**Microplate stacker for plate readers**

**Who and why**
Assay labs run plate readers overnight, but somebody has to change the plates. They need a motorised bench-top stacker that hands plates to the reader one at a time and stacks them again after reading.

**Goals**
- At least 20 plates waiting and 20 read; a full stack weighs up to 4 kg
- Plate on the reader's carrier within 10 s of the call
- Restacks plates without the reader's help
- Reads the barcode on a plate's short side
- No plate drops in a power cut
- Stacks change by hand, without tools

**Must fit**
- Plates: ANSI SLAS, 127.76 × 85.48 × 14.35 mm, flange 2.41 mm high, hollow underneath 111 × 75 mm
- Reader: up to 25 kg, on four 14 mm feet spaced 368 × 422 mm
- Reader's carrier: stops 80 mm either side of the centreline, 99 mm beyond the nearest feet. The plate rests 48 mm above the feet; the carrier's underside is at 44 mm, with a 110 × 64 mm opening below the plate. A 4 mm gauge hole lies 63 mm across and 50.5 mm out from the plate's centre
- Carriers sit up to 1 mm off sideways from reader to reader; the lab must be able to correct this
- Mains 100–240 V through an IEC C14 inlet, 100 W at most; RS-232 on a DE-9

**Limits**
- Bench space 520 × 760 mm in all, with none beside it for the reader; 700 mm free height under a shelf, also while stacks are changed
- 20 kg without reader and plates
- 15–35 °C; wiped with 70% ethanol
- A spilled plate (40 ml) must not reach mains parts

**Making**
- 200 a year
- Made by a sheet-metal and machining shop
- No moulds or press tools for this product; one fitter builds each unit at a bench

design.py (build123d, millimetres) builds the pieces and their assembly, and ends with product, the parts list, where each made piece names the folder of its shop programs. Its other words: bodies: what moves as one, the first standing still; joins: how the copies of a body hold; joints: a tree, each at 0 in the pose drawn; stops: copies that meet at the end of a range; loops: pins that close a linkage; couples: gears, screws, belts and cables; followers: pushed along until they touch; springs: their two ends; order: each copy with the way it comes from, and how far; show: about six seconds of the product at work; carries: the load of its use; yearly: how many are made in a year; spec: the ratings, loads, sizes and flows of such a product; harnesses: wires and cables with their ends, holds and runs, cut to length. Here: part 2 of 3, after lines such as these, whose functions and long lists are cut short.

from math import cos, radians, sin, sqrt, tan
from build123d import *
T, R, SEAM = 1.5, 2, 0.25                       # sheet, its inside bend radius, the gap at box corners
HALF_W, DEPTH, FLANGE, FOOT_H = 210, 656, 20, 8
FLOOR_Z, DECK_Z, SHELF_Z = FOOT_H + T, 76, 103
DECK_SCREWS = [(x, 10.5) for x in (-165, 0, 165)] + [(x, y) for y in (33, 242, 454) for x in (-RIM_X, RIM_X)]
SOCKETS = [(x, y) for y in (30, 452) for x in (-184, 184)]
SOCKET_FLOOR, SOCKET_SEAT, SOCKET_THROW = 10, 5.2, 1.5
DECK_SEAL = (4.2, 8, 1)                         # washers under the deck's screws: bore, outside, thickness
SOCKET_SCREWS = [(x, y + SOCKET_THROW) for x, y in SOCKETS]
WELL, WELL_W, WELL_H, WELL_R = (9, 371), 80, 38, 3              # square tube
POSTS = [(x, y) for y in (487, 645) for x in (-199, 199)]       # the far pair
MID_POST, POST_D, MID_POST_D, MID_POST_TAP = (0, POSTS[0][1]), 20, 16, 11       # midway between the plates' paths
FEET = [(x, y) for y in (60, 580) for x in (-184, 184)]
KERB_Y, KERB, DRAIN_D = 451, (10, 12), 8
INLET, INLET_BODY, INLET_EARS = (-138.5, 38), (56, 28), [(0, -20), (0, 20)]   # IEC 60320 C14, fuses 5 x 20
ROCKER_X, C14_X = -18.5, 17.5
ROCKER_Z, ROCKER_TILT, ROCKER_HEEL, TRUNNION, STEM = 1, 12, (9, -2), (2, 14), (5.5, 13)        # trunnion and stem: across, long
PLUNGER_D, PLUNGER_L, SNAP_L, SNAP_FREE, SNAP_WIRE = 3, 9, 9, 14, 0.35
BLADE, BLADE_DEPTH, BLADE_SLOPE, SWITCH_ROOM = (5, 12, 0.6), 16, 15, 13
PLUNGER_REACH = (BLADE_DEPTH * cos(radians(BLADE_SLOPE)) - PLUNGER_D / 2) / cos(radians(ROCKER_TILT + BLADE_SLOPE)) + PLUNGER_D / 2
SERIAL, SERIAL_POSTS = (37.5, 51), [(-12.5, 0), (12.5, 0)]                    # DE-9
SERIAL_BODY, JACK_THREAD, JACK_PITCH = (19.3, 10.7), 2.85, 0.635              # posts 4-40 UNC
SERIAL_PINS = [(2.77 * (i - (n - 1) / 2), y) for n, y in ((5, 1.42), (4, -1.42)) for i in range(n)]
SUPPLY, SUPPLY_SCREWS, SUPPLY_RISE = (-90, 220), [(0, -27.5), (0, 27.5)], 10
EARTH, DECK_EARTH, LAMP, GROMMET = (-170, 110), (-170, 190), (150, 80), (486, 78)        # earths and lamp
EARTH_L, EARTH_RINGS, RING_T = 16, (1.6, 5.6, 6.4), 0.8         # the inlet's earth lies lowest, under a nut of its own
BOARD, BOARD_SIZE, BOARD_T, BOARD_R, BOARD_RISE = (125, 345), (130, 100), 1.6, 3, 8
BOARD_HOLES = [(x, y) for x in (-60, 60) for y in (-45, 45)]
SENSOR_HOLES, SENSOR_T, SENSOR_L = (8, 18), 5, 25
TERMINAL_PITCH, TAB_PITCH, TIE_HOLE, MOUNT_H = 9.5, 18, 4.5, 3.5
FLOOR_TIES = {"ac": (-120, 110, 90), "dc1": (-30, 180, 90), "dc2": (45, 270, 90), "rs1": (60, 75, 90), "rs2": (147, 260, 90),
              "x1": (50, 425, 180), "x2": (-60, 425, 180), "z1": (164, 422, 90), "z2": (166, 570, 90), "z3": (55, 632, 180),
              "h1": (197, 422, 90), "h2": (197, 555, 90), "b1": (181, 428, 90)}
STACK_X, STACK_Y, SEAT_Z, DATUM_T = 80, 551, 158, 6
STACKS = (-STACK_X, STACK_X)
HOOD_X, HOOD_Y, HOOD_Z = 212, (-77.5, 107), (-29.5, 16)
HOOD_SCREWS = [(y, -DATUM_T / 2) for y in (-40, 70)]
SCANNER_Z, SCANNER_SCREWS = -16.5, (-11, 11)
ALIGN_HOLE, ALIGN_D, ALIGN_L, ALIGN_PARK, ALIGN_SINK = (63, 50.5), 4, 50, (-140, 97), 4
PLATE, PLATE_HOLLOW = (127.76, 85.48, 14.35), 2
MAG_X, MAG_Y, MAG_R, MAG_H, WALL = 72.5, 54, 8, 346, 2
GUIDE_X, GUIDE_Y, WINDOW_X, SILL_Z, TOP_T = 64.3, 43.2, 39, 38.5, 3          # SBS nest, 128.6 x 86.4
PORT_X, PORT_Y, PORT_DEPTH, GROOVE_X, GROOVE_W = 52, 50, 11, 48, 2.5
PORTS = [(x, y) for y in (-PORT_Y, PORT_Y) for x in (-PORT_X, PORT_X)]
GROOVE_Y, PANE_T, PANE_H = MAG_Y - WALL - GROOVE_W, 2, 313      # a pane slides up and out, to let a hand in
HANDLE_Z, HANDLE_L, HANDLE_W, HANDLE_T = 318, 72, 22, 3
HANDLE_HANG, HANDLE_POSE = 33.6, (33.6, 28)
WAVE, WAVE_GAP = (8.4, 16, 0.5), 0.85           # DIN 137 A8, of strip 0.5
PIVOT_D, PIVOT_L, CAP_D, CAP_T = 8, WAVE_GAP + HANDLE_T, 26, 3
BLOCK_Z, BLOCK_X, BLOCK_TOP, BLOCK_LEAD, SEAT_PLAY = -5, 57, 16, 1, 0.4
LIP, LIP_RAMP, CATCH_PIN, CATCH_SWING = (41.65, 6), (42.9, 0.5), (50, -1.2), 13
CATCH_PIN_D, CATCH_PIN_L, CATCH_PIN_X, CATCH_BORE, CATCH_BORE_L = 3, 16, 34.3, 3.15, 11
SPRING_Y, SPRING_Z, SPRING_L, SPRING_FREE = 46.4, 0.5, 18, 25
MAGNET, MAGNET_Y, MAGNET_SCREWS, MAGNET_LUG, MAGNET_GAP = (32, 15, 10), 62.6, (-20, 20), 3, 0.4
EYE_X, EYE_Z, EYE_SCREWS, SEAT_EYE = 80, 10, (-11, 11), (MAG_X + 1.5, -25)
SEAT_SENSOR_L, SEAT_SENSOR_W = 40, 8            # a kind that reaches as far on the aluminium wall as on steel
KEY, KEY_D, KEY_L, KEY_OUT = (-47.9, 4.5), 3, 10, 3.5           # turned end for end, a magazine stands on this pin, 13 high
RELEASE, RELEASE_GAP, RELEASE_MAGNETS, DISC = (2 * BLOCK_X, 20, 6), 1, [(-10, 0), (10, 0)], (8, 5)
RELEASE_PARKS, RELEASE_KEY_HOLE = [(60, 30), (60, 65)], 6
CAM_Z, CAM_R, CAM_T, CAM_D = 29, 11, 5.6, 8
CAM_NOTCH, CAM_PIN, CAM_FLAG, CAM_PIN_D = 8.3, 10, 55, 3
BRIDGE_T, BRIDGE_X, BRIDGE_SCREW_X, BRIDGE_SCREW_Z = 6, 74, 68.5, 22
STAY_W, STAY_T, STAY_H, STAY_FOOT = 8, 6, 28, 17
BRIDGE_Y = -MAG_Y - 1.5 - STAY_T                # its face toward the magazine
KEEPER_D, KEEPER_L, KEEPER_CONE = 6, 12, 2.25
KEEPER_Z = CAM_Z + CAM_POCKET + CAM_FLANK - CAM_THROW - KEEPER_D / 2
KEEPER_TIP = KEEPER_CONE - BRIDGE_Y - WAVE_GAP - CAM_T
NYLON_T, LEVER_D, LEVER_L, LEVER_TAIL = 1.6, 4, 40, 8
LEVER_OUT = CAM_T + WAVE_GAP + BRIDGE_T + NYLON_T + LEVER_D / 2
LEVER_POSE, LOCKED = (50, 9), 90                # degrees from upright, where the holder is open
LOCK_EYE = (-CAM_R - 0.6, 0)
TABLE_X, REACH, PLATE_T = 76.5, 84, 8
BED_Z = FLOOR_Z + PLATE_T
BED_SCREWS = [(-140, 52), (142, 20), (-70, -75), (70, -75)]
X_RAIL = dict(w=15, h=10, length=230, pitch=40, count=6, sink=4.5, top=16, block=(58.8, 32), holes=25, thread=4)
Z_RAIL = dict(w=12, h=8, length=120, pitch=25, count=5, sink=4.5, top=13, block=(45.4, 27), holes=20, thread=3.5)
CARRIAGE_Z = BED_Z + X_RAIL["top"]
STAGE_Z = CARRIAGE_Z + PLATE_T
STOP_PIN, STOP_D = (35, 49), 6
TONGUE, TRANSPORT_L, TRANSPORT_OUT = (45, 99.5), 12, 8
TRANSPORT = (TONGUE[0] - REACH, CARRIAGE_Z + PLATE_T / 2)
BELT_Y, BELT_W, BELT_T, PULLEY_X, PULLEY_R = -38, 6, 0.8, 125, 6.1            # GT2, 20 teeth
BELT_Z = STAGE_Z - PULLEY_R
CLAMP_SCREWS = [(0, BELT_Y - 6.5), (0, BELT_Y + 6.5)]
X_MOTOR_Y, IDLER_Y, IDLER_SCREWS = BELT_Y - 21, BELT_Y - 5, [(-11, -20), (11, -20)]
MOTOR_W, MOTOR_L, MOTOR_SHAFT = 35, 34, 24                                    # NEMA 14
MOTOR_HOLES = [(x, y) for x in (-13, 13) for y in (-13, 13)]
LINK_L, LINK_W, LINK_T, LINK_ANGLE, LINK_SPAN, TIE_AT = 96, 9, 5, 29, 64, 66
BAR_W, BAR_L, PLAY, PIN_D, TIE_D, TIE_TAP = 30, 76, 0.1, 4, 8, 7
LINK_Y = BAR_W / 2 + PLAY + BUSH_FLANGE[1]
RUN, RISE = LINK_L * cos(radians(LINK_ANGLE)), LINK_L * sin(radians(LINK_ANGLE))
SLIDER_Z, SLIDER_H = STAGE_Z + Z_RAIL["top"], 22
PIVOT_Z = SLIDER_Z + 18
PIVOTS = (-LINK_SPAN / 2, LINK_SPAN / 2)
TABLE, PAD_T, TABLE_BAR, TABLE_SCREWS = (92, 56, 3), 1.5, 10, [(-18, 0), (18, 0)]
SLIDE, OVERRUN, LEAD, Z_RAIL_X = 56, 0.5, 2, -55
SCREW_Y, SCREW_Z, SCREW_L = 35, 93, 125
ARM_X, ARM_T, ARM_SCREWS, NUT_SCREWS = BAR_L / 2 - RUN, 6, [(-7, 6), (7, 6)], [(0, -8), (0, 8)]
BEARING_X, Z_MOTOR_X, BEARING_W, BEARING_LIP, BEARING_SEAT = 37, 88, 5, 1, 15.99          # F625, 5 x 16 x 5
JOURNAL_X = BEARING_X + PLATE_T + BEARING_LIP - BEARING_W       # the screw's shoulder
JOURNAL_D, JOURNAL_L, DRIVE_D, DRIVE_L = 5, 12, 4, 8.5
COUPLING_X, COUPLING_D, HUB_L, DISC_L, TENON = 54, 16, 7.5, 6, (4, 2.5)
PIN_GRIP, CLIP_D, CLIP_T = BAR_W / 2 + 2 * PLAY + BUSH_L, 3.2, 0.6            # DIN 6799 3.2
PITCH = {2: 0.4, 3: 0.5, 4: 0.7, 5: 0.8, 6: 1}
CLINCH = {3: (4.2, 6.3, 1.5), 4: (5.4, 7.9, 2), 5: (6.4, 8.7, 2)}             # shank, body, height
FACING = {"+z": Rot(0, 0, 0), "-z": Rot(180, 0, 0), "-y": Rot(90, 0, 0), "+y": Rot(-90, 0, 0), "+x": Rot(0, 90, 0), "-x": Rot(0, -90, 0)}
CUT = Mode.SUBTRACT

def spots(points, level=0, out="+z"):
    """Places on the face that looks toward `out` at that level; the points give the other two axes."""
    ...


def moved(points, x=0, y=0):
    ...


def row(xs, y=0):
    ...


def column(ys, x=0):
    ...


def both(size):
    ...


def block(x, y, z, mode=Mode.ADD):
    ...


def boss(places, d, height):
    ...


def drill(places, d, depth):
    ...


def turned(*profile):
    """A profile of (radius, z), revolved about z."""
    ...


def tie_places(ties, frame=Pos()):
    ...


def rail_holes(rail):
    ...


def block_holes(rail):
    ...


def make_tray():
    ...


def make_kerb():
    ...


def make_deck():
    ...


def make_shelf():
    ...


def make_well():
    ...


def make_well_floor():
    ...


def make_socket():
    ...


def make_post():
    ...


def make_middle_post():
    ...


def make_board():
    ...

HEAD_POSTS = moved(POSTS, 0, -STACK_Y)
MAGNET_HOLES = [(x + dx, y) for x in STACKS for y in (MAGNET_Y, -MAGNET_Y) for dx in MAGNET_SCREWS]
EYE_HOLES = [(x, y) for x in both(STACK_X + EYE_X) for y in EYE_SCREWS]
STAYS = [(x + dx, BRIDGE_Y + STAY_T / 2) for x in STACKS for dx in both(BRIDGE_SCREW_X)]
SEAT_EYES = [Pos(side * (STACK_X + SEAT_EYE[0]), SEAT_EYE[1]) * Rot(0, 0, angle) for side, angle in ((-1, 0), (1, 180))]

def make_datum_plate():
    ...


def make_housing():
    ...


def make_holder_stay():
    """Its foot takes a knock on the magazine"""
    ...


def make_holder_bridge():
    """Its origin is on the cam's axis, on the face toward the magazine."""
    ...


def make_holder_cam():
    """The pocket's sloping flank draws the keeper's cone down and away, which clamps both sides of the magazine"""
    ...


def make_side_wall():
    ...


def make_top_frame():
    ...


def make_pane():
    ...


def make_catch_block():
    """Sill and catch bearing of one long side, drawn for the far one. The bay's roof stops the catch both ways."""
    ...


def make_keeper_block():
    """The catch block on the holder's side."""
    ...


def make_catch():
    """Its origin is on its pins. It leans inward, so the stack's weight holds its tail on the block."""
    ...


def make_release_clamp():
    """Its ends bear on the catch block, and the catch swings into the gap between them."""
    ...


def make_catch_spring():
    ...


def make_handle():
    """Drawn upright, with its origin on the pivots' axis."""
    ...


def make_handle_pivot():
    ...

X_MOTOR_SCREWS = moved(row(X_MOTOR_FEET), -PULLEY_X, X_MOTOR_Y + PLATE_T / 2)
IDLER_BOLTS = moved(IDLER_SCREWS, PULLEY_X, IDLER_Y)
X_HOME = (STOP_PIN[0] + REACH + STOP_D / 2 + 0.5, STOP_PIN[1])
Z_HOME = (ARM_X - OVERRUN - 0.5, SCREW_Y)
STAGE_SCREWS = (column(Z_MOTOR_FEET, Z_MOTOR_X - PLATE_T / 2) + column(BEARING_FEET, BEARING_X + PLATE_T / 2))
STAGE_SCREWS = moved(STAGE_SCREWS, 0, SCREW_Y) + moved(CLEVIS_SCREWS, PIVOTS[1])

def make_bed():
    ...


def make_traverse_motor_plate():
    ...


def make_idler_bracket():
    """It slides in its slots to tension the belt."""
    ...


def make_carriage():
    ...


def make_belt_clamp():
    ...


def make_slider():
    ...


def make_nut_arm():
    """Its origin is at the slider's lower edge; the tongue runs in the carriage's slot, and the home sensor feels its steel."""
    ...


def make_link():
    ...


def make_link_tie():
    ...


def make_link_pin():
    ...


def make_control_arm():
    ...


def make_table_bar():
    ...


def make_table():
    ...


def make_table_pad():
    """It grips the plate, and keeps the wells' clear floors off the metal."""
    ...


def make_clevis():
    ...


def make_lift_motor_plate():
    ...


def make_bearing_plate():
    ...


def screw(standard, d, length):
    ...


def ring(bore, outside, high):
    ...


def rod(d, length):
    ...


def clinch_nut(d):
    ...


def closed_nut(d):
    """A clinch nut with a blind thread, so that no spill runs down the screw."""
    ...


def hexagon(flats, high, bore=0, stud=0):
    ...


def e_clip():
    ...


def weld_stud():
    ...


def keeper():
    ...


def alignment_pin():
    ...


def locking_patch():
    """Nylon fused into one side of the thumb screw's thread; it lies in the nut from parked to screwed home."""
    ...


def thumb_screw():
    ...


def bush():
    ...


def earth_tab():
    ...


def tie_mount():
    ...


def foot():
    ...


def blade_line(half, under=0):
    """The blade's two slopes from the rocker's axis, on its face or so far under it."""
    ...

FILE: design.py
def inlet():
    (w, h), depth = INLET_BODY, 28
    ledge = ROCKER_Z + Vector(ROCKER_HEEL).rotate(Axis.Z, -ROCKER_TILT).Y       # the rocker's heels stop on it
    with BuildPart() as part:
        with BuildSketch() as flange:
            Polygon((32.5, -12), (32.5, 12), (0, 25.5), (-32.5, 12), (-32.5, -12), (0, -25.5), align=None)
            fillet(flange.vertices(), 4)
        extrude(amount=3)
        with BuildSketch():
            RectangleRounded(w, h, 1)
        extrude(amount=-depth)
        with BuildSketch(Plane.XY.offset(3)) as mouth, Locations((C14_X, 0)):
            Rectangle(16.5, 24.5)
            chamfer(mouth.vertices().group_by(Axis.X)[0], 4)
        extrude(amount=-17, mode=CUT)
        for x, y, top in ((C14_X + 2, -7, -2), (C14_X + 2, 7, -2), (C14_X - 2, 0, 1)):
            block((x - 2, x + 2), (y - 1, y + 1), (-14, top))
        block((-8, 5), both(12), (2, 3), CUT)                   # fuse drawer
        block((-7.4, 4.4), both(11.4), (2, 3.6))
        block((ROCKER_X - 5.6, ROCKER_X + 5.6), both(10.2), (ledge, 3), CUT)
        with BuildSketch(Plane.YZ.offset(ROCKER_X)), Locations((0, ROCKER_Z)):
            Polygon(*blade_line(SWITCH_ROOM / 2, BLADE[2]), (SWITCH_ROOM / 2, 0), (-SWITCH_ROOM / 2, 0), align=None)
        extrude(amount=STEM[0] / 2 + 0.5, both=True, mode=CUT)
        drill(spots([(0, ROCKER_Z)], ROCKER_X + TRUNNION[1] / 2 + 0.3, "+x"), TRUNNION[0] + PLAY, TRUNNION[1] + 0.6)
        drill(spots(INLET_EARS, 3), 3.4, 3)
        for x in (-TAB_PITCH, 0, TAB_PITCH):                    # tabs 4.8
            block((x - 2.4, x + 2.4), both(0.4), (-depth - 8, -depth))
    return part.part


def rocker():
    half, heel = ROCKER_HEEL
    with BuildPart() as part:
        with BuildSketch(Plane.YZ):
            Polygon((-half, heel), (0, -3.9), (half, heel), (half, 4), (0, 3), (-half, 4), align=None)
        extrude(amount=5.5, both=True)
        boss(spots([(0, 0)], -TRUNNION[1] / 2, "+x"), *TRUNNION)
        boss([FACING["-z"]], *STEM)
        drill(spots([(0, 0)], -PLUNGER_REACH, "-z"), PLUNGER_D + PLAY, PLUNGER_L + SNAP_L)
    return part.part


def plunger():
    with BuildPart() as part:
        shank = PLUNGER_L - PLUNGER_D / 2
        boss([FACING["-z"]], PLUNGER_D, shank)
        with Locations((0, 0, -shank)):
            Sphere(PLUNGER_D / 2)
    return part.part


def contact_blade():
    width, length, thick = BLADE
    with BuildPart() as part:
        with BuildSketch(Plane.YZ):
            Polygon(*blade_line(length / 2, thick), *blade_line(length / 2)[::-1], align=None)
        extrude(amount=width / 2, both=True)
    return part.part


def serial_socket():
    with BuildPart() as part:
        with BuildSketch():
            RectangleRounded(30.8, 12.5, 1.5)
        extrude(amount=0.8)
        with BuildSketch():
            RectangleRounded(*SERIAL_BODY, 1.5)
        extrude(amount=-6)
        with BuildSketch() as shell:
            Trapezoid(18.6, 9.2, 80, rotation=180)
            fillet(shell.vertices(), 2.6)
            offset(amount=-0.45, mode=CUT)
        extrude(amount=6.7)
        boss(spots(SERIAL_PINS), 1, 6)
        drill(spots(SERIAL_POSTS, 0.8), 3.2, 0.8)
    return part.part


def supply():
    with BuildPart() as part:
        block(both(41), both(49.5), (0, 30))
        block(both(41), (-49.5, -35), (8, 30), CUT)
        block(both(24), (-49.5, -35), (8, 15))                  # terminal strip
        drill(spots(SUPPLY_SCREWS, 0, "-z"), 3, 6)
    return part.part


def lamp():
    with BuildPart() as part:
        turned((0, -12), (3.5, -12), (3.5, -5), (4.3, -T - 0.3), (3.9, -T - 0.3), (3.9, 0), (4.8, 0), (4.8, 1.5), (2.5, 1.5), (2, 3.5), (0, 4.2))
    return part.part


def grommet(hole, sheet, bore):
    with BuildPart() as part:
        r, lip = hole / 2, hole / 2 + 1.2
        turned((bore / 2, 1.5), (lip, 1.5), (lip, 0), (r, 0), (r, -sheet), (lip, -sheet), (lip, -sheet - 1.5), (bore / 2, -sheet - 1.5))
    return part.part


def scanner():
    with BuildPart() as part:
        block((0, 34), both(15), both(8.5))
        fillet(part.edges().filter_by(Axis.Z).group_by(Axis.X)[-1], 3)
        drill(spots(row(SCANNER_SCREWS), 0, "-x"), 3, 6)
    return part.part


def sensor():
    with BuildPart() as part:
        block((-SENSOR_L, 0), both(3), (0, SENSOR_T))
        drill(spots(row(-x for x in SENSOR_HOLES), SENSOR_T), 2.2, SENSOR_T)
    return part.part


def seat_sensor():
    with BuildPart() as part:
        block((-SEAT_SENSOR_L, 0), both(SEAT_SENSOR_W / 2), (0, SEAT_SENSOR_W))
        holes = spots(row(-x for x in SENSOR_HOLES), SEAT_SENSOR_W)
        drill(holes, 2.2, SEAT_SENSOR_W)
        drill(holes, 4.5, SEAT_SENSOR_W - SENSOR_T)
    return part.part


def stack_sensor():
    with BuildPart() as part:
        block(both(5), both(15), (0, 4))
        block(both(5), both(7), (0, 13.5))
        drill(spots(column(EYE_SCREWS), 4), 3.2, 4)
    return part.part


def magnet():
    """A U of iron whose two poles face the catch, with the coil between them."""
    (length, depth, high), coil = MAGNET, 10
    with BuildPart() as part:
        block(both(length / 2), both(depth / 2), (0, high))
        block(both(coil), both(depth / 2), (0, high + 3))
        block(both(coil), (-depth / 2, 2 - depth / 2), (0, high + 3), CUT)
        block(both(MAGNET_SCREWS[1] + 4), both(depth / 2 - 2), (0, MAGNET_LUG))
        drill(spots(row(MAGNET_SCREWS), MAGNET_LUG), 3.2, MAGNET_LUG)
    return part.part


def motor():
    with BuildPart() as part:
        block(both(MOTOR_W / 2), both(MOTOR_W / 2), (-MOTOR_L, 0))
        chamfer(part.edges().filter_by(Axis.Z), 3)
        boss([Pos()], 22, 2)
        drill(spots([(0, 0)], 2), 5.06, MOTOR_L - 2)
        drill(spots(MOTOR_HOLES), 3, 5)
    return part.part


def motor_shaft():
    with BuildPart() as part:
        boss(spots([(0, 0)], 5 - MOTOR_L), 5, MOTOR_L - 5 + MOTOR_SHAFT)
        block(both(3), (2, 3), (6, MOTOR_SHAFT), CUT)
    return part.part


def pulley(bore, hub):
    """GT2, 20 teeth; z = 0 in the middle of the belt."""
    with BuildPart() as part:
        turned((bore / 2, -hub), (8, -hub), (8, -3.5), (PULLEY_R, -3.5), (PULLEY_R, 3.5), (8, 3.5), (8, 4.5), (bore / 2, 4.5))
        if hub > 5:
            drill(spots([(0, -8)], 8, "+y"), 3, 8)
    return part.part


def belt():
    with BuildPart() as part:
        with BuildSketch(Plane.XZ):
            SlotCenterToCenter(2 * PULLEY_X, 2 * (PULLEY_R + BELT_T))
            SlotCenterToCenter(2 * PULLEY_X, 2 * PULLEY_R, mode=CUT)
        extrude(amount=BELT_W / 2, both=True)
    return part.part


def guide_rail(rail):
    with BuildPart() as part:
        block(both(rail["length"] / 2), both(rail["w"] / 2), (0, rail["h"]))
        for y in both(rail["w"] / 2):
            block(both(rail["length"] / 2), (y - 1, y + 1), (rail["h"] - 3.5, rail["h"] - 1.5), CUT)
        drill(spots(rail_holes(rail), rail["h"]), 6, rail["sink"])
        drill(spots(rail_holes(rail), rail["h"]), 3.5, rail["h"])
    return part.part


def guide_block(rail):
    (length, width), half = rail["block"], rail["w"] / 2 + 0.03
    with BuildPart() as part:
        block(both(length / 2), both(width / 2), (rail["top"] / 4, rail["top"]))
        block(both(length / 2), both(half), (0, rail["h"] + 0.03), CUT)
        for y in both(half):
            block(both(length / 2), (y - 1, y + 1), (rail["h"] - 3.47, rail["h"] - 1.53))
        drill(spots(block_holes(rail), rail["top"]), 3, rail["thread"])
    return part.part


def bearing_ring():
    with BuildPart() as part:
        turned((4.28, -0.3), (6.8, -0.3), (6.8, 0), (9, 0), (9, -BEARING_LIP), (8, -BEARING_LIP), (8, -BEARING_W), (4.28, -BEARING_W))
    return part.part


def lead_screw():
    """Its origin is on the shoulder; a lock nut on the journal's thread carries the pull to the bearing."""
    with BuildPart() as part:
        end = JOURNAL_L + DRIVE_L
        turned((0, end - SCREW_L), (4, end - SCREW_L), (4, 0), (JOURNAL_D / 2, 0), (JOURNAL_D / 2, JOURNAL_L),
               (DRIVE_D / 2, JOURNAL_L), (DRIVE_D / 2, end), (0, end))
        block(both(DRIVE_D), (DRIVE_D / 2 - 0.5, DRIVE_D), (JOURNAL_L + 1, end), CUT)
    return part.part


def coupling_hub(bore, across):
    with BuildPart() as part:
        boss([Pos()], COUPLING_D, HUB_L + TENON[1])
        with Locations(Rot(0, 0, across)):
            for side in (-1, 1):
                block(both(COUPLING_D), (side * TENON[0] / 2, side * COUPLING_D), (HUB_L, HUB_L + TENON[1]), CUT)
        Hole(bore / 2)
        drill(spots([(0, HUB_L / 2)], COUPLING_D / 2, "+y"), 3, COUPLING_D / 2)
    return part.part


def coupling_disc():
    with BuildPart() as part:
        add(ring(6, COUPLING_D, DISC_L))
        block(both(COUPLING_D), both(TENON[0] / 2), (0, TENON[1]), CUT)
        block(both(TENON[0] / 2), both(COUPLING_D), (DISC_L - TENON[1], DISC_L), CUT)
    return part.part


def lead_nut():
    with BuildPart() as part:
        turned((4, -3.5), (11, -3.5), (11, 0), (5.1, 0), (5.1, 10), (4, 10))
        drill(spots(NUT_SCREWS), 3.4, 3.5)
    return part.part


def microplate():
    length, width, high = PLATE
    with BuildPart() as part:
        with BuildSketch():
            RectangleRounded(length, width, 3.2)
        extrude(amount=2.41)
        with BuildSketch():
            RectangleRounded(123.5, 81.5, 2)
        extrude(amount=high)
        block(both(60), both(39), (0, PLATE_HOLLOW), CUT)
        drill([Pos(0, 0, high) * p for p in GridLocations(9, 9, 12, 8)], 6.5, 11)
    return part.part


# ---------------------------------------------------------------- places
HEAD, BED, STAGE = Pos(0, STACK_Y, SEAT_Z), Pos(0, STACK_Y, 0), Pos(TABLE_X, STACK_Y, 0)
INLET_AT, SERIAL_AT = spots([INLET, SERIAL], 0, "-y")
SWITCH = INLET_AT * Pos(ROCKER_X, 0, ROCKER_Z)
ROCKER = SWITCH * Rot(-ROCKER_TILT, 0, 0)
PLUNGER = ROCKER * Pos(0, 0, PLUNGER_L - PLUNGER_REACH)
DECK_TAB = Pos(*DECK_EARTH, DECK_Z - T) * FACING["-z"]
SEATS = [HEAD * Pos(x, 0, 0) for x in STACKS]
SIDES = [seat * Rot(0, 0, a) for seat in SEATS for a in (0, 180)]
PANES = [side * Pos(0, GROOVE_Y + (GROOVE_W + PANE_T) / 2, SILL_Z) * FACING["-y"] for side in SIDES]
RELEASES = spots(RELEASE_PARKS, DEPTH + RELEASE[2], "+y")
HANDLES = [seat * Pos(0, 0, HANDLE_Z) * Rot(way * (90 + a), 0, 0) for seat, way, a in zip(SEATS, (1, -1), HANDLE_POSE)]
BRIDGES = [seat * Pos(0, BRIDGE_Y, CAM_Z) * FACING["-y"] for seat in SEATS]
CAMS = [bridge * Pos(0, 0, -WAVE_GAP - CAM_T) * Rot(0, 0, -a) for bridge, a in zip(BRIDGES, LEVER_POSE)]
LOCK_EYES = [bridge * Pos(*LOCK_EYE) * FACING["-z"] for bridge in BRIDGES]
HOMES = [BED * Pos(*X_HOME, BED_Z) * Rot(0, 0, 180), STAGE * Pos(*Z_HOME, STAGE_Z)]
SENSORS, SEAT_SENSORS = HOMES + LOCK_EYES, [HEAD * eye for eye in SEAT_EYES]
SUPPLY_AT, TRANSPORT_AT = Pos(*SUPPLY, FLOOR_Z + SUPPLY_RISE), spots([TRANSPORT], DEPTH + TRANSPORT_OUT, "+y")[0]
UPRIGHT = Location(Plane.YZ)                    # a flat piece that stands across x
X_MOTOR = BED * Pos(-PULLEY_X, X_MOTOR_Y, BELT_Z) * Rot(90, 180, 0)
Z_MOTOR = STAGE * Pos(Z_MOTOR_X, SCREW_Y, SCREW_Z) * UPRIGHT * Rot(0, 180, 0)
X_PULLEY = X_MOTOR * Pos(0, 0, BELT_Y - X_MOTOR_Y)
IDLER = BED * Pos(PULLEY_X, BELT_Y, BELT_Z) * FACING["+y"]
COUPLING, JOURNAL, BEARING, NUT = (STAGE * Pos(x, SCREW_Y, SCREW_Z) * UPRIGHT for x in (COUPLING_X, JOURNAL_X, BEARING_X, ARM_X))
HUBS = [COUPLING, COUPLING * Pos(0, 0, 2 * HUB_L + DISC_L) * Rot(0, 180, 0)]
SLIDER, TABLE_AT = STAGE * Pos(-RUN, 0, SLIDER_Z), STAGE * Pos(0, 0, PIVOT_Z + RISE)
LINKS = [STAGE * Pos(x - RUN, 0, PIVOT_Z) * Rot(0, -LINK_ANGLE, 0) for x in PIVOTS]
CONTROL = STAGE * Pos(PIVOTS[1], 0, PIVOT_Z) * Rot(0, LINK_ANGLE, 0)
PINS = [*LINKS, *(link * Pos(LINK_L, 0, 0) for link in LINKS), LINKS[1] * Pos(LINK_L / 2, 0, 0), CONTROL]
PIN_AXES = [Pos(pin.position) * FACING["-y"] for pin in PINS]
EYES = [PIN_AXES[k] for k in (0, 2, 1, 3, 4, 5)]                # of the left links, the right links and the clevis
TIE_ENDS = spots([(TIE_AT, 0)], -LINK_Y - LINK_T, "-y") + spots([(TIE_AT, 0)], LINK_Y + LINK_T, "+y")


def on(frames, places, piece):
    """A copy of the piece at each place of each frame."""
    return [frame * place * piece for frame in (frames if isinstance(frames, list) else [frames]) for place in places]


def each(places, piece):
    return [place * piece for place in places]


if __name__ == "__main__":
    wall_in, cap = MAG_X - WALL, MAG_X + PIVOT_L + CAP_T
    assembly = Compound(children=[
        Pos(0, 0, FOOT_H) * make_tray(),  # Tray-1
        *each(spots(DECK_SCREWS, DECK_Z - 2 * T, "-z"), clinch_nut(4)),  # Deck nut
        *each(spots(FEET, FLOOR_Z) + spots(moved(BED_SCREWS, 0, STACK_Y), FOOT_H, "-z"), clinch_nut(4)),  # Floor nut
        *each(spots(POSTS[:2], SHELF_Z - 2 * T, "-z") + spots(POSTS[2:], SHELF_Z - T, "-z"), clinch_nut(5)),  # Post nut
        *each(spots(moved(INLET_EARS, *INLET), T, "+y"), clinch_nut(3)),  # Inlet nut
        *each(spots([TRANSPORT], DEPTH - T, "-y"), clinch_nut(5)),  # Transport nut
        TRANSPORT_AT * thumb_screw(),  # Transport screw-1
        TRANSPORT_AT * locking_patch(),  # Locking patch-1
        Pos(0, KERB_Y, FLOOR_Z) * make_kerb(),  # Kerb-1
        *each(spots(moved(BOARD_HOLES, *BOARD), FOOT_H), ring(3, CLINCH[3][0], BOARD_RISE)),  # Standoff
        Pos(*EARTH, FLOOR_Z) * weld_stud(),  # Earth stud-1
        *each([Pos(*EARTH, FLOOR_Z + z) for z in (EARTH_RINGS[0] - RING_T, EARTH_RINGS[2] + RING_T)], ring(4.3, 8, RING_T)),  # Toothed washer
        *each([Pos(*EARTH, FLOOR_Z + z) for z in (EARTH_RINGS[0] + RING_T, EARTH_RINGS[2] + 2 * RING_T)], hexagon(7, 3.2, 4)),  # Earth nut
        *each(tie_places(FLOOR_TIES, Pos(0, 0, FLOOR_Z)), tie_mount()),  # Tie mount
        *each(spots(FEET, FOOT_H), foot()),  # Foot
        *each(spots(FEET, FOOT_H - 3, "-z"), screw(7380, 4, 8)),  # Foot screw
        INLET_AT * inlet(),  # Inlet-1
        ROCKER * rocker(),  # Rocker-1
        PLUNGER * plunger(),  # Rocker plunger-1
        PLUNGER * ring(PLUNGER_D - 2 * SNAP_WIRE, PLUNGER_D, SNAP_L),  # Rocker spring-1
        SWITCH * contact_blade(),  # Contact blade-1
        *on(INLET_AT, spots(INLET_EARS, 3), screw(7045, 3, 8)),  # Inlet screw
        SERIAL_AT * serial_socket(),  # Serial socket-1
        *on(SERIAL_AT, spots(SERIAL_POSTS, 0.8), hexagon(4.75, 5, JACK_THREAD, 6)),  # Jack post
        *on(SERIAL_AT, spots(SERIAL_POSTS, -T, "-z"), hexagon(4.75, 2.4, JACK_THREAD)),  # Jack nut
        SUPPLY_AT * supply(),  # Supply-1
        *on(SUPPLY_AT, spots(SUPPLY_SCREWS, -SUPPLY_RISE), ring(3.2, 12, SUPPLY_RISE)),  # Supply spacer
        *each(spots(moved(SUPPLY_SCREWS, *SUPPLY), FOOT_H, "-z"), screw(7045, 3, 16)),  # Supply screw
        Pos(*BOARD, FOOT_H + BOARD_RISE) * make_board(),  # Board-1
        *each(spots(moved(BOARD_HOLES, *BOARD), FOOT_H + BOARD_RISE + BOARD_T), screw(7045, 3, 6)),  # Board screw
        *each(spots([LAMP], DEPTH, "+y"), lamp()),  # Lamp
        *each(spots([GROMMET], HALF_W, "+x"), grommet(7, T, 3.5)),  # Side grommet
        Pos(0, 0, DECK_Z - T) * make_deck(),  # Deck-1
        Pos(*WELL, DECK_Z - T) * make_well(),  # Well-1
        Pos(*WELL, DECK_Z - 2 * T - WELL_H) * make_well_floor(),  # Well floor-1
        Pos(0, 0, DECK_Z - T) * make_shelf(),  # Shelf-1
        DECK_TAB * earth_tab(),  # Earth tab-1
        *each(spots(DECK_SCREWS, DECK_Z), ring(*DECK_SEAL)),  # Deck washer
        *each(spots(DECK_SCREWS, DECK_Z + DECK_SEAL[2]), screw(7380, 4, 8)),  # Deck screw
        *each(spots(SOCKETS, DECK_Z), make_socket()),  # Socket
        *each(spots(SOCKET_SCREWS, DECK_Z - T, "-z"), closed_nut(4)),  # Socket nut
        *each(spots(SOCKET_SCREWS, DECK_Z + SOCKET_SEAT), screw(4762, 4, 10)),  # Socket screw
        *each(spots(POSTS, SHELF_Z), make_post()),  # Post
        Pos(*MID_POST, SHELF_Z) * make_middle_post(),  # Middle post-1
        *each(spots([MID_POST], SHELF_Z - T, "-z"), screw(7380, 5, 10)),  # Middle post screw
        HEAD * make_datum_plate(),  # Datum plate-1
        *on(HEAD, spots(HEAD_POSTS), screw(10642, 5, 65)),  # Post screw
        *on(SIDES, [Pos(0, MAGNET_Y)], magnet()),  # Electromagnet
        *on(HEAD, spots(MAGNET_HOLES, MAGNET_LUG), screw(7045, 3, 8)),  # Magnet screw
        *on(HEAD, spots(row(both(STACK_X + EYE_X))), stack_sensor()),  # Stack sensor
        *on(HEAD, spots(EYE_HOLES, 4), screw(7045, 3, 10)),  # Stack sensor screw
        *on(HEAD, [p * Pos(-STAY_W / 2, 0) * UPRIGHT for p in spots(STAYS)], make_holder_stay()),  # Holder stay
        *on(HEAD, spots(STAYS, -DATUM_T, "-z"), screw(10642, 3, 12)),  # Stay screw
        HEAD * make_housing(),  # Housing-1
        *on(HEAD, spots(HOOD_SCREWS, HOOD_X, "+x") + spots(HOOD_SCREWS, -HOOD_X, "-x"), screw(7380, 3, 8)),  # Housing screw
        HEAD * Pos(*ALIGN_PARK, -ALIGN_SINK) * alignment_pin(),  # Alignment pin-1
        HEAD * Pos(HOOD_X, 0, SCANNER_Z) * scanner(),  # Scanner-1
        *on(HEAD, spots(row(SCANNER_SCREWS, SCANNER_Z), HOOD_X - T, "-x"), screw(7045, 3, 6)),  # Scanner screw
        *each(BRIDGES, make_holder_bridge()),  # Holder bridge
        *on(BRIDGES, spots(row(both(BRIDGE_SCREW_X), BRIDGE_SCREW_Z - CAM_Z), BRIDGE_T), screw(7380, 3, 12)),  # Bridge screw
        *on(BRIDGES, [Pos(CAM_PIN, 0, BRIDGE_T - 10)], rod(CAM_PIN_D, 10)),  # Cam stop
        *each(CAMS, make_holder_cam()),  # Holder cam
        *on(BRIDGES, [Pos(0, 0, -0.25 - WAVE_GAP / 2)], ring(*WAVE)),  # Wave washer
        *on(BRIDGES, [Pos(0, 0, BRIDGE_T)], ring(8.4, 16, NYLON_T)),  # Lever washer
        *on(CAMS, spots([(0, LEVER_OUT)], -LEVER_TAIL, "+y"), rod(LEVER_D, LEVER_L)),  # Lever
        *each(SENSORS, sensor()),  # Sensor
        *each(SEAT_SENSORS, seat_sensor()),  # Seat sensor
        *on(SENSORS + SEAT_SENSORS, spots(row(-x for x in SENSOR_HOLES), SENSOR_T), screw(7045, 2, 8)),  # Sensor screw
        *each(SIDES, make_side_wall()),  # Side wall
        *each(SIDES[::2], make_catch_block()),  # Catch block
        *each(SIDES[1::2], make_keeper_block()),  # Keeper block
        *on(SIDES, spots(row(both(PORT_X), PORT_Y), BLOCK_Z, "-z"), screw(10642, 3, 30)),  # Block screw
        *on(SIDES, [Pos(0, *CATCH_PIN)], make_catch()),  # Catch
        *on(SIDES, spots([CATCH_PIN], CATCH_PIN_X, "+x") + spots([CATCH_PIN], -CATCH_PIN_X, "-x"), rod(CATCH_PIN_D, CATCH_PIN_L)),  # Catch pin
        *on(SIDES, [Pos(0, SPRING_Y, SPRING_Z)], make_catch_spring()),  # Catch spring
        *on(SIDES[1::2], spots([(0, KEEPER_Z)], KEEPER_TIP, "+y"), keeper()),  # Keeper pin
        *on(SIDES[1::2], spots([KEY], MAG_Y + KEY_OUT - KEY_L, "+y"), rod(KEY_D, KEY_L)),  # Key pin
        *each(PANES, make_pane()),  # Pane
        *on(SEATS, [Pos(0, 0, MAG_H)], make_top_frame()),  # Top frame
        *on(SEATS, spots(PORTS, MAG_H + TOP_T), screw(7045, 3, 12)),  # Top screw
        *on(SIDES, spots([(0, HANDLE_Z)], wall_in, "-x"), clinch_nut(4)),  # Handle nut
        *on(SIDES, spots([(0, HANDLE_Z)], MAG_X - 0.25 + WAVE_GAP / 2, "+x"), ring(*WAVE)),  # Handle washer
        *each(HANDLES, make_handle()),  # Handle
        *on(SIDES, spots([(0, HANDLE_Z)], MAG_X, "+x"), make_handle_pivot()),  # Handle pivot
        *on(SIDES, spots([(0, HANDLE_Z)], cap, "+x"), screw(10642, 4, 12)),  # Handle screw
        SEATS[1] * Pos(0, 0, LIP[1]) * microplate(),  # Microplate-1
        *each(RELEASES, make_release_clamp()),  # Release clamp
        *on(RELEASES, spots(RELEASE_MAGNETS, -RELEASE_GAP - DISC[1]), rod(*DISC)),  # Release magnet
        BED * Pos(0, 0, FLOOR_Z) * make_bed(),  # Bed-1
        *on(BED, spots(BED_SCREWS, BED_Z), screw(4762, 4, 12)),  # Bed screw
        BED * Pos(0, 0, BED_Z) * guide_rail(X_RAIL),  # Traverse rail-1
        STAGE * Pos(0, 0, BED_Z) * guide_block(X_RAIL),  # Traverse block-1
        *on(BED, spots(rail_holes(X_RAIL), BED_Z + X_RAIL["h"] - X_RAIL["sink"]), screw(4762, 3, 12)),  # Traverse rail screw
        X_MOTOR * make_traverse_motor_plate(),  # Traverse motor plate-1
        *on(BED, spots(X_MOTOR_SCREWS, FLOOR_Z, "-z"), screw(10642, 4, 16)),  # Motor plate screw
        *each([X_MOTOR, Z_MOTOR], motor()),  # Motor
        *each([X_MOTOR, Z_MOTOR], motor_shaft()),  # Motor shaft
        *on([X_MOTOR, Z_MOTOR], spots(MOTOR_HOLES, PLATE_T), screw(4762, 3, 12)),  # Motor screw
        X_PULLEY * pulley(5, 12),  # Pulley-1
        *on(X_PULLEY, spots([(0, -8)], 6, "+y"), screw(4026, 3, 4)),  # Set screw
        *[hub * Pos(0, bore / 2 + 3.5, HUB_L / 2) * FACING["+y"] * screw(4026, 3, 4) for hub, bore in zip(HUBS, (DRIVE_D, 5))],  # Set screw
        BED * Pos(PULLEY_X, IDLER_Y, BED_Z) * make_idler_bracket(),  # Idler bracket-1
        *on(BED, spots(IDLER_BOLTS, BED_Z + HANDLE_T), screw(4762, 4, 10)),  # Idler bracket screw
        IDLER * Pos(0, 0, -5) * ring(5, 7.5, 10),  # Idler hub-1
        IDLER * pulley(7.56, 4.5),  # Idler-1
        IDLER * Pos(0, 0, 5) * screw(4762, 5, 20),  # Idler screw-1
        IDLER * Pos(0, 0, -5 - HANDLE_T) * FACING["-z"] * hexagon(8, 6.2, 5),  # Idler nut-1
        BED * Pos(0, BELT_Y, BELT_Z) * belt(),  # Belt-1
        STAGE * Pos(0, 0, CARRIAGE_Z) * make_carriage(),  # Carriage-1
        *on(STAGE, spots(block_holes(X_RAIL), STAGE_Z), ring(3.2, 7, 0.5)),  # Carriage washer
        *on(STAGE, spots(block_holes(X_RAIL), STAGE_Z + 0.5), screw(7380, 3, 12)),  # Carriage screw
        STAGE * Pos(*STOP_PIN, STAGE_Z - 30) * rod(STOP_D, 30),  # Stop pin-1
        STAGE * Pos(0, BELT_Y, STAGE_Z + BELT_T) * make_belt_clamp(),  # Belt clamp-1

        *on(STAGE, spots(CLAMP_SCREWS, STAGE_Z + BELT_T + TOP_T), screw(4762, 3, 10)),  # Clamp screw
        STAGE * Pos(Z_RAIL_X, 0, STAGE_Z) * guide_rail(Z_RAIL),  # Lift rail-1
        STAGE * Pos(-RUN, 0, STAGE_Z) * guide_block(Z_RAIL),  # Lift block-1
        *on(STAGE, spots(moved(rail_holes(Z_RAIL), Z_RAIL_X), STAGE_Z + Z_RAIL["h"] - Z_RAIL["sink"]), screw(4762, 3, 10)),  # Lift rail screw
        Z_MOTOR * make_lift_motor_plate(),  # Lift motor plate-1
        BEARING * make_bearing_plate(),  # Bearing plate-1
        JOURNAL * Pos(0, 0, BEARING_W) * bearing_ring(),  # Bearing outer ring-1
        JOURNAL * ring(JOURNAL_D, 8.5, BEARING_W),  # Bearing inner ring-1
        STAGE * Pos(PIVOTS[1], 0, STAGE_Z) * make_clevis(),  # Clevis-1
        *on(STAGE, spots(STAGE_SCREWS, CARRIAGE_Z, "-z"), screw(10642, 4, 16)),  # Stage screw
        JOURNAL * lead_screw(),  # Lead screw-1
        JOURNAL * Pos(0, 0, BEARING_W) * hexagon(8, 6.2, JOURNAL_D),  # Journal nut-1
        HUBS[0] * coupling_hub(DRIVE_D, 0),  # Screw hub-1
        COUPLING * Pos(0, 0, HUB_L) * coupling_disc(),  # Coupling-1
        HUBS[1] * coupling_hub(5, 90),  # Motor hub-1
        SLIDER * make_slider(),  # Slider-1
        *on(SLIDER, spots(block_holes(Z_RAIL), SLIDER_H), screw(4762, 3, 25)),  # Slider screw
        SLIDER * Pos(BAR_L / 2, 0, 0) * UPRIGHT * make_nut_arm(),  # Nut arm-1
        *on(SLIDER, spots(ARM_SCREWS, BAR_L / 2 + ARM_T, "+x"), screw(4762, 4, 16)),  # Arm screw
        NUT * lead_nut(),  # Lead nut-1
        *on(NUT, spots(NUT_SCREWS, -3.5, "-z"), screw(4762, 3, 10)),  # Nut screw
        *on(LINKS, spots([(0, 0)], -LINK_Y, "-y") + spots([(0, 0)], LINK_Y + LINK_T, "-y"), make_link()),  # Link
        *on(LINKS, spots([(TIE_AT, 0)], 0, "-y"), make_link_tie()),  # Link tie
        *on(LINKS, TIE_ENDS, screw(7380, 3, 10)),  # Tie screw
        CONTROL * Pos(-LINK_L / 4, 0, 0) * make_control_arm(),  # Control arm-1
        *each(PIN_AXES, make_link_pin()),  # Link pin
        *on(EYES, [Rot(0, a, 0) * Pos(0, 0, BAR_W / 2 + PLAY) for a in (0, 180)], bush()),  # Link bush
        *on(PIN_AXES, [Rot(0, a, 0) * Pos(0, 0, PIN_GRIP + 0.05) * Rot(0, 0, -90) for a in (0, 180)], e_clip()),  # Pin clip
        TABLE_AT * make_table_bar(),  # Table bar-1
        TABLE_AT * Pos(0, 0, TABLE_BAR / 2) * make_table(),  # Table-1
        *on(TABLE_AT, spots(TABLE_SCREWS, TABLE_BAR / 2 + TABLE[2]), screw(10642, 3, 10)),  # Table screw
        TABLE_AT * Pos(0, 0, TABLE_BAR / 2 + TABLE[2]) * make_table_pad(),  # Table pad-1
    ])


# ---------------------------------------------------------------- product
def made(name, material, finish, **more):
    return {name: {"folder": name.lower().replace(" ", "_"), "material": material, "finish": finish, **more}}


def bought(name, what, finish=None, material=None, grams=None, **more):
    known = {"finish": finish, "material": material, "grams": grams}
    return {name: {"bought": what, **{k: v for k, v in known.items() if v}, **more}}


def threads(places, d, length, male=False, pitch=None):
    return [{"male": male, "d": d, "pitch": pitch or PITCH[d], "from": xyz(p), "to": xyz(p * Pos(0, 0, -length))} for p in places]


def xyz(place):
    return [round(v, 3) for v in place.position]


def all_of(name, count, first=1):
    return [f"{name}-{i}" for i in range(first, first + count)]


def of(i, *kinds):
    """The copies in the i-th of several like groups; kinds are names, or (name, number in a group)."""
    counted = [k if isinstance(k, tuple) else (k, 1) for k in kinds]
    return [copy for name, n in counted for copy in all_of(name, n, i * n + 1)]


def put(copies, way=None, travel=20, **more):
    step = {"put": [copies] if isinstance(copies, str) else copies, **more}
    return {**step, "from": way, "travel": travel} if way else step


def group(name, steps, way, travel):
    return [{"group": name, "steps": steps}, put("@" + name, way, travel)]


UP, DOWN, NEAR, FAR, LEFT, RIGHT = [0, 0, 1], [0, 0, -1], [0, -1, 0], [0, 1, 0], [-1, 0, 0], [1, 0, 0]
STEEL, ALU, SHEET_ALU, PROFILE = "steel DC01", "aluminium 6061-T6", "aluminium 5052-H32", "aluminium 6063-T6"
GREY, BLUE, WHITE, BLACK, SILVER = "#a9adb2 paint", "#3f5f8f paint", "#e2e2de paint", "#1c1c1e anodised aluminium", "aluminium"
STEPPER = "stepper motor NEMA 14, 0.8 A a phase from 24 V, 4 W, 0.18 N m"
INLET_UNIT = ("mains inlet C14 with two-pole switch and two fuses T1.25 A 250 V, operating force 5 N "
              f"(compression spring {SNAP_WIRE} x {PLUNGER_D}, free length {SNAP_FREE} mm, 0.82 N/mm)")
THUMB_SCREW = "knurled thumb screw DIN 464 M5x12, with locking patch DIN 267-28, prevailing torque 200 N mm"
OLDHAM = "Oldham coupling 16 x 21, bores 4 and 5"
PIECES = [
    made("Tray", STEEL, GREY), made("Deck", STEEL, GREY), made("Well", "mild steel S235", GREY), made("Well floor", STEEL, GREY),
    made("Shelf", SHEET_ALU, GREY), made("Kerb", "rubber EPDM", "black rubber"), made("Housing", STEEL, BLUE),
    made("Socket", ALU, BLACK), made("Post", ALU, BLACK), made("Middle post", ALU, BLACK), made("Datum plate", ALU, BLACK),
    made("Board", "FR4", "green plastic"),
    made("Holder stay", ALU, BLACK), made("Holder bridge", ALU, BLACK), made("Holder cam", "alloy steel 42CrMo4", "blackened steel"),
    made("Side wall", PROFILE, WHITE), made("Catch block", PROFILE, WHITE), made("Keeper block", PROFILE, WHITE), made("Top frame", SHEET_ALU, WHITE),
    made("Pane", "PET", "clear"), made("Catch", "free-cutting steel 11SMnPb30", "nickel"), made("Release clamp", ALU, BLACK),
    made("Catch spring", "stainless steel 304", "stainless steel"), made("Handle", SHEET_ALU, "#a2a2a0 paint"), made("Handle pivot", ALU, BLACK),
    made("Bed", ALU, BLACK), made("Traverse motor plate", ALU, BLACK), made("Idler bracket", SHEET_ALU, SILVER),
    made("Carriage", ALU, BLACK), made("Belt clamp", SHEET_ALU, SILVER), made("Lift motor plate", ALU, SILVER),
    made("Bearing plate", ALU, BLACK), made("Clevis", ALU, BLACK), made("Slider", ALU, BLACK),
    made("Nut arm", "mild steel S235", "blackened steel"), made("Link", ALU, BLACK), made("Link tie", ALU, BLACK), made("Control arm", ALU, BLACK),
    made("Link pin", "stainless steel 303", "stainless steel"), made("Table bar", ALU, BLACK), made("Table", SHEET_ALU, SILVER),
    made("Table pad", "rubber PU", "#8e9194 rubber"),
    bought("Inlet", INLET_UNIT, "black plastic", "PA6-GF30 V0", 40), bought("Rocker", INLET_UNIT, "black plastic", "PA6-GF30 V0", 2),
    bought("Rocker plunger", INLET_UNIT, "white plastic", "PA6 V0"), bought("Rocker spring", INLET_UNIT, "steel", "spring steel"),
    bought("Contact blade", INLET_UNIT, "silver", "brass C260"),
    bought("Serial socket", "D-sub DE-9 male panel connector, solder cups", "nickel", "steel DC01", 6),
    bought("Jack post", "D-sub jack post 4-40", "nickel", "brass C360", 1, threads=threads([Pos()], JACK_THREAD, 6, True, JACK_PITCH)),
    bought("Jack nut", "small hexagon nut 4-40", "nickel", "brass C360", threads=threads([Pos(0, 0, 2.4)], JACK_THREAD, 2.4, False, JACK_PITCH)),
    bought("Earth tab", "weld-on tab 6.3 x 0.8", "nickel", STEEL),
    bought("Supply", "caged power supply 85-264 V AC to 24 V 50 W", "aluminium", SHEET_ALU, 230, threads=threads(spots(SUPPLY_SCREWS, 0, "-z"), 3, 6)),
    bought("Supply spacer", "round spacer 3.2 x 12 x 10", "aluminium", ALU),
    bought("Lamp", "snap-in panel LED 5 mm, green, 2 V 10 mA, with leads", "green plastic", "PC", 2),
    bought("Scanner", "laser barcode reader 5 V 0.5 W, class 2, RS-232, with cable", "#2c2a2a plastic", "ABS", 25,
           threads=threads(spots(row(SCANNER_SCREWS), 0, "-x"), 3, 6)),
    bought("Side grommet", "grommet 7 x 1.5", "black rubber", "rubber"),
    bought("Deck washer", "sealing washer 4.2 x 8 x 1, EPDM", "black rubber", "rubber EPDM"),
    bought("Socket nut", "closed self-clinching nut M4", "zinc steel", "mild steel S235", threads=threads(spots([(0, 0)], -0.9, "-z"), 4, 6)),
    bought("Earth stud", "weld stud ISO 13918 PT M4x16", "copper", "mild steel S235", threads=threads([Pos(0, 0, EARTH_L)], 4, EARTH_L - 0.8, True)),
    bought("Toothed washer", "toothed lock washer DIN 6798 A4.3", "zinc steel", "spring steel"),
    bought("Tie mount", "adhesive cable tie mount 12.5 x 12.5", "white plastic", "PA6"),
    bought("Foot", "screw-on rubber foot 20 x 8", "black rubber", "rubber"),
    bought("Transport screw", THUMB_SCREW, "stainless steel", "stainless steel 303", threads=threads([Pos()], 5, TRANSPORT_L, True)),
    bought("Locking patch", THUMB_SCREW, "blue plastic", "PA12"),
    bought("Alignment pin", "headed pin ISO 2341 A, 4 x 50", "stainless steel", "stainless steel 303"),
    bought("Keeper pin", "cone-point set screw ISO 4027 M6x12, 45H, with locking patch", "zinc steel", "alloy steel 42CrMo4",
           threads=threads([Pos(0, 0, -KEEPER_CONE)], KEEPER_D, KEEPER_L - KEEPER_CONE, True)),
    bought("Electromagnet", "U-core electromagnet 32 x 15 x 10, 24 V 10 W at 25% duty, 1 N across 2.6 mm, with thermal fuse and leads",
           "blackened steel", "mild steel S235", 45),
    bought("Stack sensor", "diffuse optical sensor 24 V 0.2 W, NPN, with JST PH socket", "black plastic", "ABS", 5),
    bought("Sensor", "inductive proximity sensor 24 V 0.2 W, NPN, with JST ZH socket", "black plastic", "PBT-GF30", 3),
    bought("Seat sensor", "inductive proximity sensor 8 x 8 x 40, factor 1, range 3 mm on all metals, flush, 24 V 0.2 W, NPN, with JST ZH socket",
           "black plastic", "PBT-GF30", 6),
    bought("Motor", STEPPER, "blackened steel", "mild steel S235", 160, threads=threads(spots(MOTOR_HOLES), 3, 5)),
    bought("Motor shaft", STEPPER, "steel", "stainless steel 303"),
    bought("Pulley", "timing pulley GT2, 20 teeth, bore 5", "aluminium", ALU, threads=threads(spots([(0, -8)], 8, "+y"), 3, 5.5)),
    *(bought(name, "idler pulley GT2, 20 teeth, on ball bearings", "aluminium", ALU) for name in ("Idler hub", "Idler")),
    bought("Belt", "timing belt GT2-540, 6 wide", "black rubber", "rubber CR"),
    *(piece for name, rail in (("Traverse", X_RAIL), ("Lift", Z_RAIL)) for kind in [f"miniature ball guide {rail['w']} x {rail['length']}"] for piece in (
        bought(name + " rail", kind, "steel", "stainless steel 420"),
        bought(name + " block", kind, "steel", "stainless steel 420", threads=threads(spots(block_holes(rail), rail["top"]), 3, rail["thread"])))),
    *(bought(f"Bearing {name} ring", "flanged ball bearing F625ZZ", "steel", "bearing steel 100Cr6") for name in ("outer", "inner")),
    bought("Coupling", OLDHAM, "black plastic", "acetal (POM)"),
    *(bought(name, OLDHAM, "brass", "brass C360", threads=threads(spots([(0, HUB_L / 2)], COUPLING_D / 2, "+y"), 3, (COUPLING_D - bore) / 2))
      for name, bore in (("Screw hub", DRIVE_D), ("Motor hub", 5))),
    bought("Lead screw", "lead screw Tr8x2 x 125, one end machined for a fixed bearing 5", "stainless steel", "stainless steel 304",
           threads=threads([Pos()], 8, SCREW_L - JOURNAL_L - DRIVE_L, True, LEAD) + threads([Pos(0, 0, JOURNAL_L)], JOURNAL_D, JOURNAL_L - BEARING_W + 1, True)),
    bought("Lead nut", "flanged lead nut Tr8x2", "brass", "brass C360", threads=threads([Pos(0, 0, 10)], 8, 13.5, False, LEAD)),
    bought("Link bush", "flanged self-lubricating plain bearing 4 x 5.5 x 6", "#3a3a3c plastic", "PA6-GF30"),
    bought("Microplate", "microplate, 96 wells, ANSI SLAS", "clear", "PS medical", 65, prop=True),
    bought("Lever washer", "NYLON M8", "black plastic"), bought("Pin clip", "DIN6799 3.2", "stainless steel"),
    bought("Deck screw", "ISO7380 M4x8", "stainless steel"), bought("Bridge screw", "ISO7380 M3x12", "stainless steel"),
    *(bought(name, f"hardened dowel pin ISO 8734 C1, {size}", "stainless steel", "stainless steel 420") for name, size in {
        "Lever": "4 x 40", "Cam stop": "3 x 10", "Catch pin": "3 x 16", "Key pin": "3 x 10", "Stop pin": "6 x 30"}.items()),
    bought("Tie screw", "ISO7380 M3x10", "stainless steel"), bought("Table screw", "ISO10642 M3x10", "stainless steel"),
    *(bought(name, what) for what, names in {
        "CLINCH M3": ["Inlet nut"], "CLINCH M4": ["Deck nut", "Floor nut", "Handle nut"], "CLINCH M5": ["Post nut", "Transport nut"],
        "STANDOFF M3x8": ["Standoff"], "ISO4032 M4": ["Earth nut"], "DIN137 M8": ["Wave washer", "Handle washer"],
        "MAGNET 8x5": ["Release magnet"], "ISO7380 M5x10": ["Middle post screw"],
        "ISO7040 M5": ["Idler nut", "Journal nut"], "ISO7089 M3": ["Carriage washer"], "ISO7045 M2x8": ["Sensor screw"],
        "ISO4026 M3x4": ["Set screw"], "ISO10642 M4x12": ["Handle screw"],       # both go in with threadlocker
        "ISO7045 M3x6": ["Board screw", "Scanner screw"], "ISO7045 M3x8": ["Inlet screw", "Magnet screw"],
        "ISO7045 M3x10": ["Stack sensor screw"], "ISO7045 M3x12": ["Top screw"], "ISO7045 M3x16": ["Supply screw"],
        "ISO7380 M3x12": ["Carriage screw"], "ISO7380 M3x8": ["Housing screw"], "ISO7380 M4x8": ["Foot screw"],
        "ISO10642 M3x12": ["Stay screw"], "ISO10642 M3x30": ["Block screw"], "ISO10642 M4x16": ["Motor plate screw", "Stage screw"],
        "ISO10642 M5x65": ["Post screw"],
        "ISO4762 M3x10": ["Clamp screw", "Lift rail screw", "Nut screw"], "ISO4762 M3x12": ["Traverse rail screw", "Motor screw"],
        "ISO4762 M3x25": ["Slider screw"], "ISO4762 M4x10": ["Idler bracket screw", "Socket screw"], "ISO4762 M4x12": ["Bed screw"],
        "ISO4762 M4x16": ["Arm screw"], "ISO4762 M5x20": ["Idler screw"]}.items() for name in names)]

MOUNTS = all_of("Tie mount", len(FLOOR_TIES))
BLOCKS = [copy for i in (0, 1) for copy in of(i, "Catch block", "Keeper block")]
BUSHES = [all_of("Link bush", 4), all_of("Link bush", 6, 5), all_of("Link bush", 2, 11)]        # near and far in turn
# Sockets and idler bracket are set once and clamped by their screws, so they count as frame
BODIES = {
    "frame": ["Tray-1"], "rocker": ["Rocker-1", "Rocker spring-1"], "plunger": ["Rocker plunger-1"],
    "plate": ["Microplate-1"], "transport screw": ["Transport screw-1", "Locking patch-1"],
    "pulley": ["Motor shaft-1", "Pulley-1", "Set screw-1"], "idler": ["Idler-1"],
    "carriage": of(0, "Carriage", "Traverse block", ("Carriage washer", 4), ("Carriage screw", 4), "Stop pin", "Belt clamp", ("Clamp screw", 2), "Lift rail",
                   ("Lift rail screw", 5), "Lift motor plate", "Bearing plate", "Bearing outer ring", "Clevis", ("Stage screw", 6))
    + of(1, "Motor", ("Motor screw", 4), "Sensor", ("Sensor screw", 2)) + BUSHES[2],
    "screw": ["Motor shaft-2", "Set screw-2", "Set screw-3"] + of(0, "Motor hub", "Coupling", "Screw hub", "Lead screw", "Journal nut", "Bearing inner ring"),
    "slider": of(0, "Slider", "Lift block", ("Slider screw", 4), "Nut arm", ("Arm screw", 2), "Lead nut", ("Nut screw", 2), ("Link pin", 2), ("Pin clip", 4)),
    **{f"links {i + 1}": of(i, ("Link", 2), "Link tie", ("Tie screw", 2)) + BUSHES[i] for i in (0, 1)},
    "control arm": ["Control arm-1"] + of(2, ("Link pin", 2), ("Pin clip", 4)),
    "table": of(0, "Table bar", "Table", "Table pad", ("Table screw", 2)) + of(1, ("Link pin", 2), ("Pin clip", 4)),
    **{f"magazine {i + 1}": of(i, ("Side wall", 2), "Catch block", "Keeper block", ("Block screw", 4), ("Catch pin", 4), ("Catch spring", 2), "Keeper pin",
                               "Key pin", "Top frame", ("Top screw", 4), ("Handle nut", 2), ("Handle washer", 2), ("Handle pivot", 2),
                               ("Handle screw", 2)) for i in (0, 1)},
    **{f"handle {i + 1}": of(i, "Handle") for i in (0, 1)},
    **{f"holder {i + 1}": of(i, "Holder cam", "Lever") for i in (0, 1)},
    **{f"catch {i + 1}": of(i, "Catch") for i in range(4)},
    **{f"pane {i + 1}": of(i, "Pane") for i in range(4)},
    **{f"release clamp {i + 1}": of(i, "Release clamp", ("Release magnet", 2)) for i in (0, 1)}}


def joint(name, kind, base, place, axis, span=None, moves=None, **more):
    return {"name": name, "type": kind, "on": base, "moves": moves or name, "at": xyz(place), "axis": axis, **({"range": span} if span else {}), **more}


TRAVERSE, TURNS, FEED = [-REACH - TABLE_X, REACH - TABLE_X], 360 / LEAD, 40 / 360
TOUCH = SEAT_Z + LIP[1] + PLATE_HOLLOW - (PIVOT_Z + RISE + TABLE_BAR / 2 + TABLE[2] + PAD_T)     # the lift at which the table meets the plate
PLATE_OUT, TRANSPORT_IN = MAG_H + 130, 360 * TRANSPORT_OUT / PITCH[5]
SWINGS = [[a - HANDLE_HANG, a + 180 + HANDLE_HANG] for a in HANDLE_POSE]
CLICK, PATCH = ["Rocker plunger-1", "Contact blade-1"], ["Locking patch-1", "Transport nut-1"]
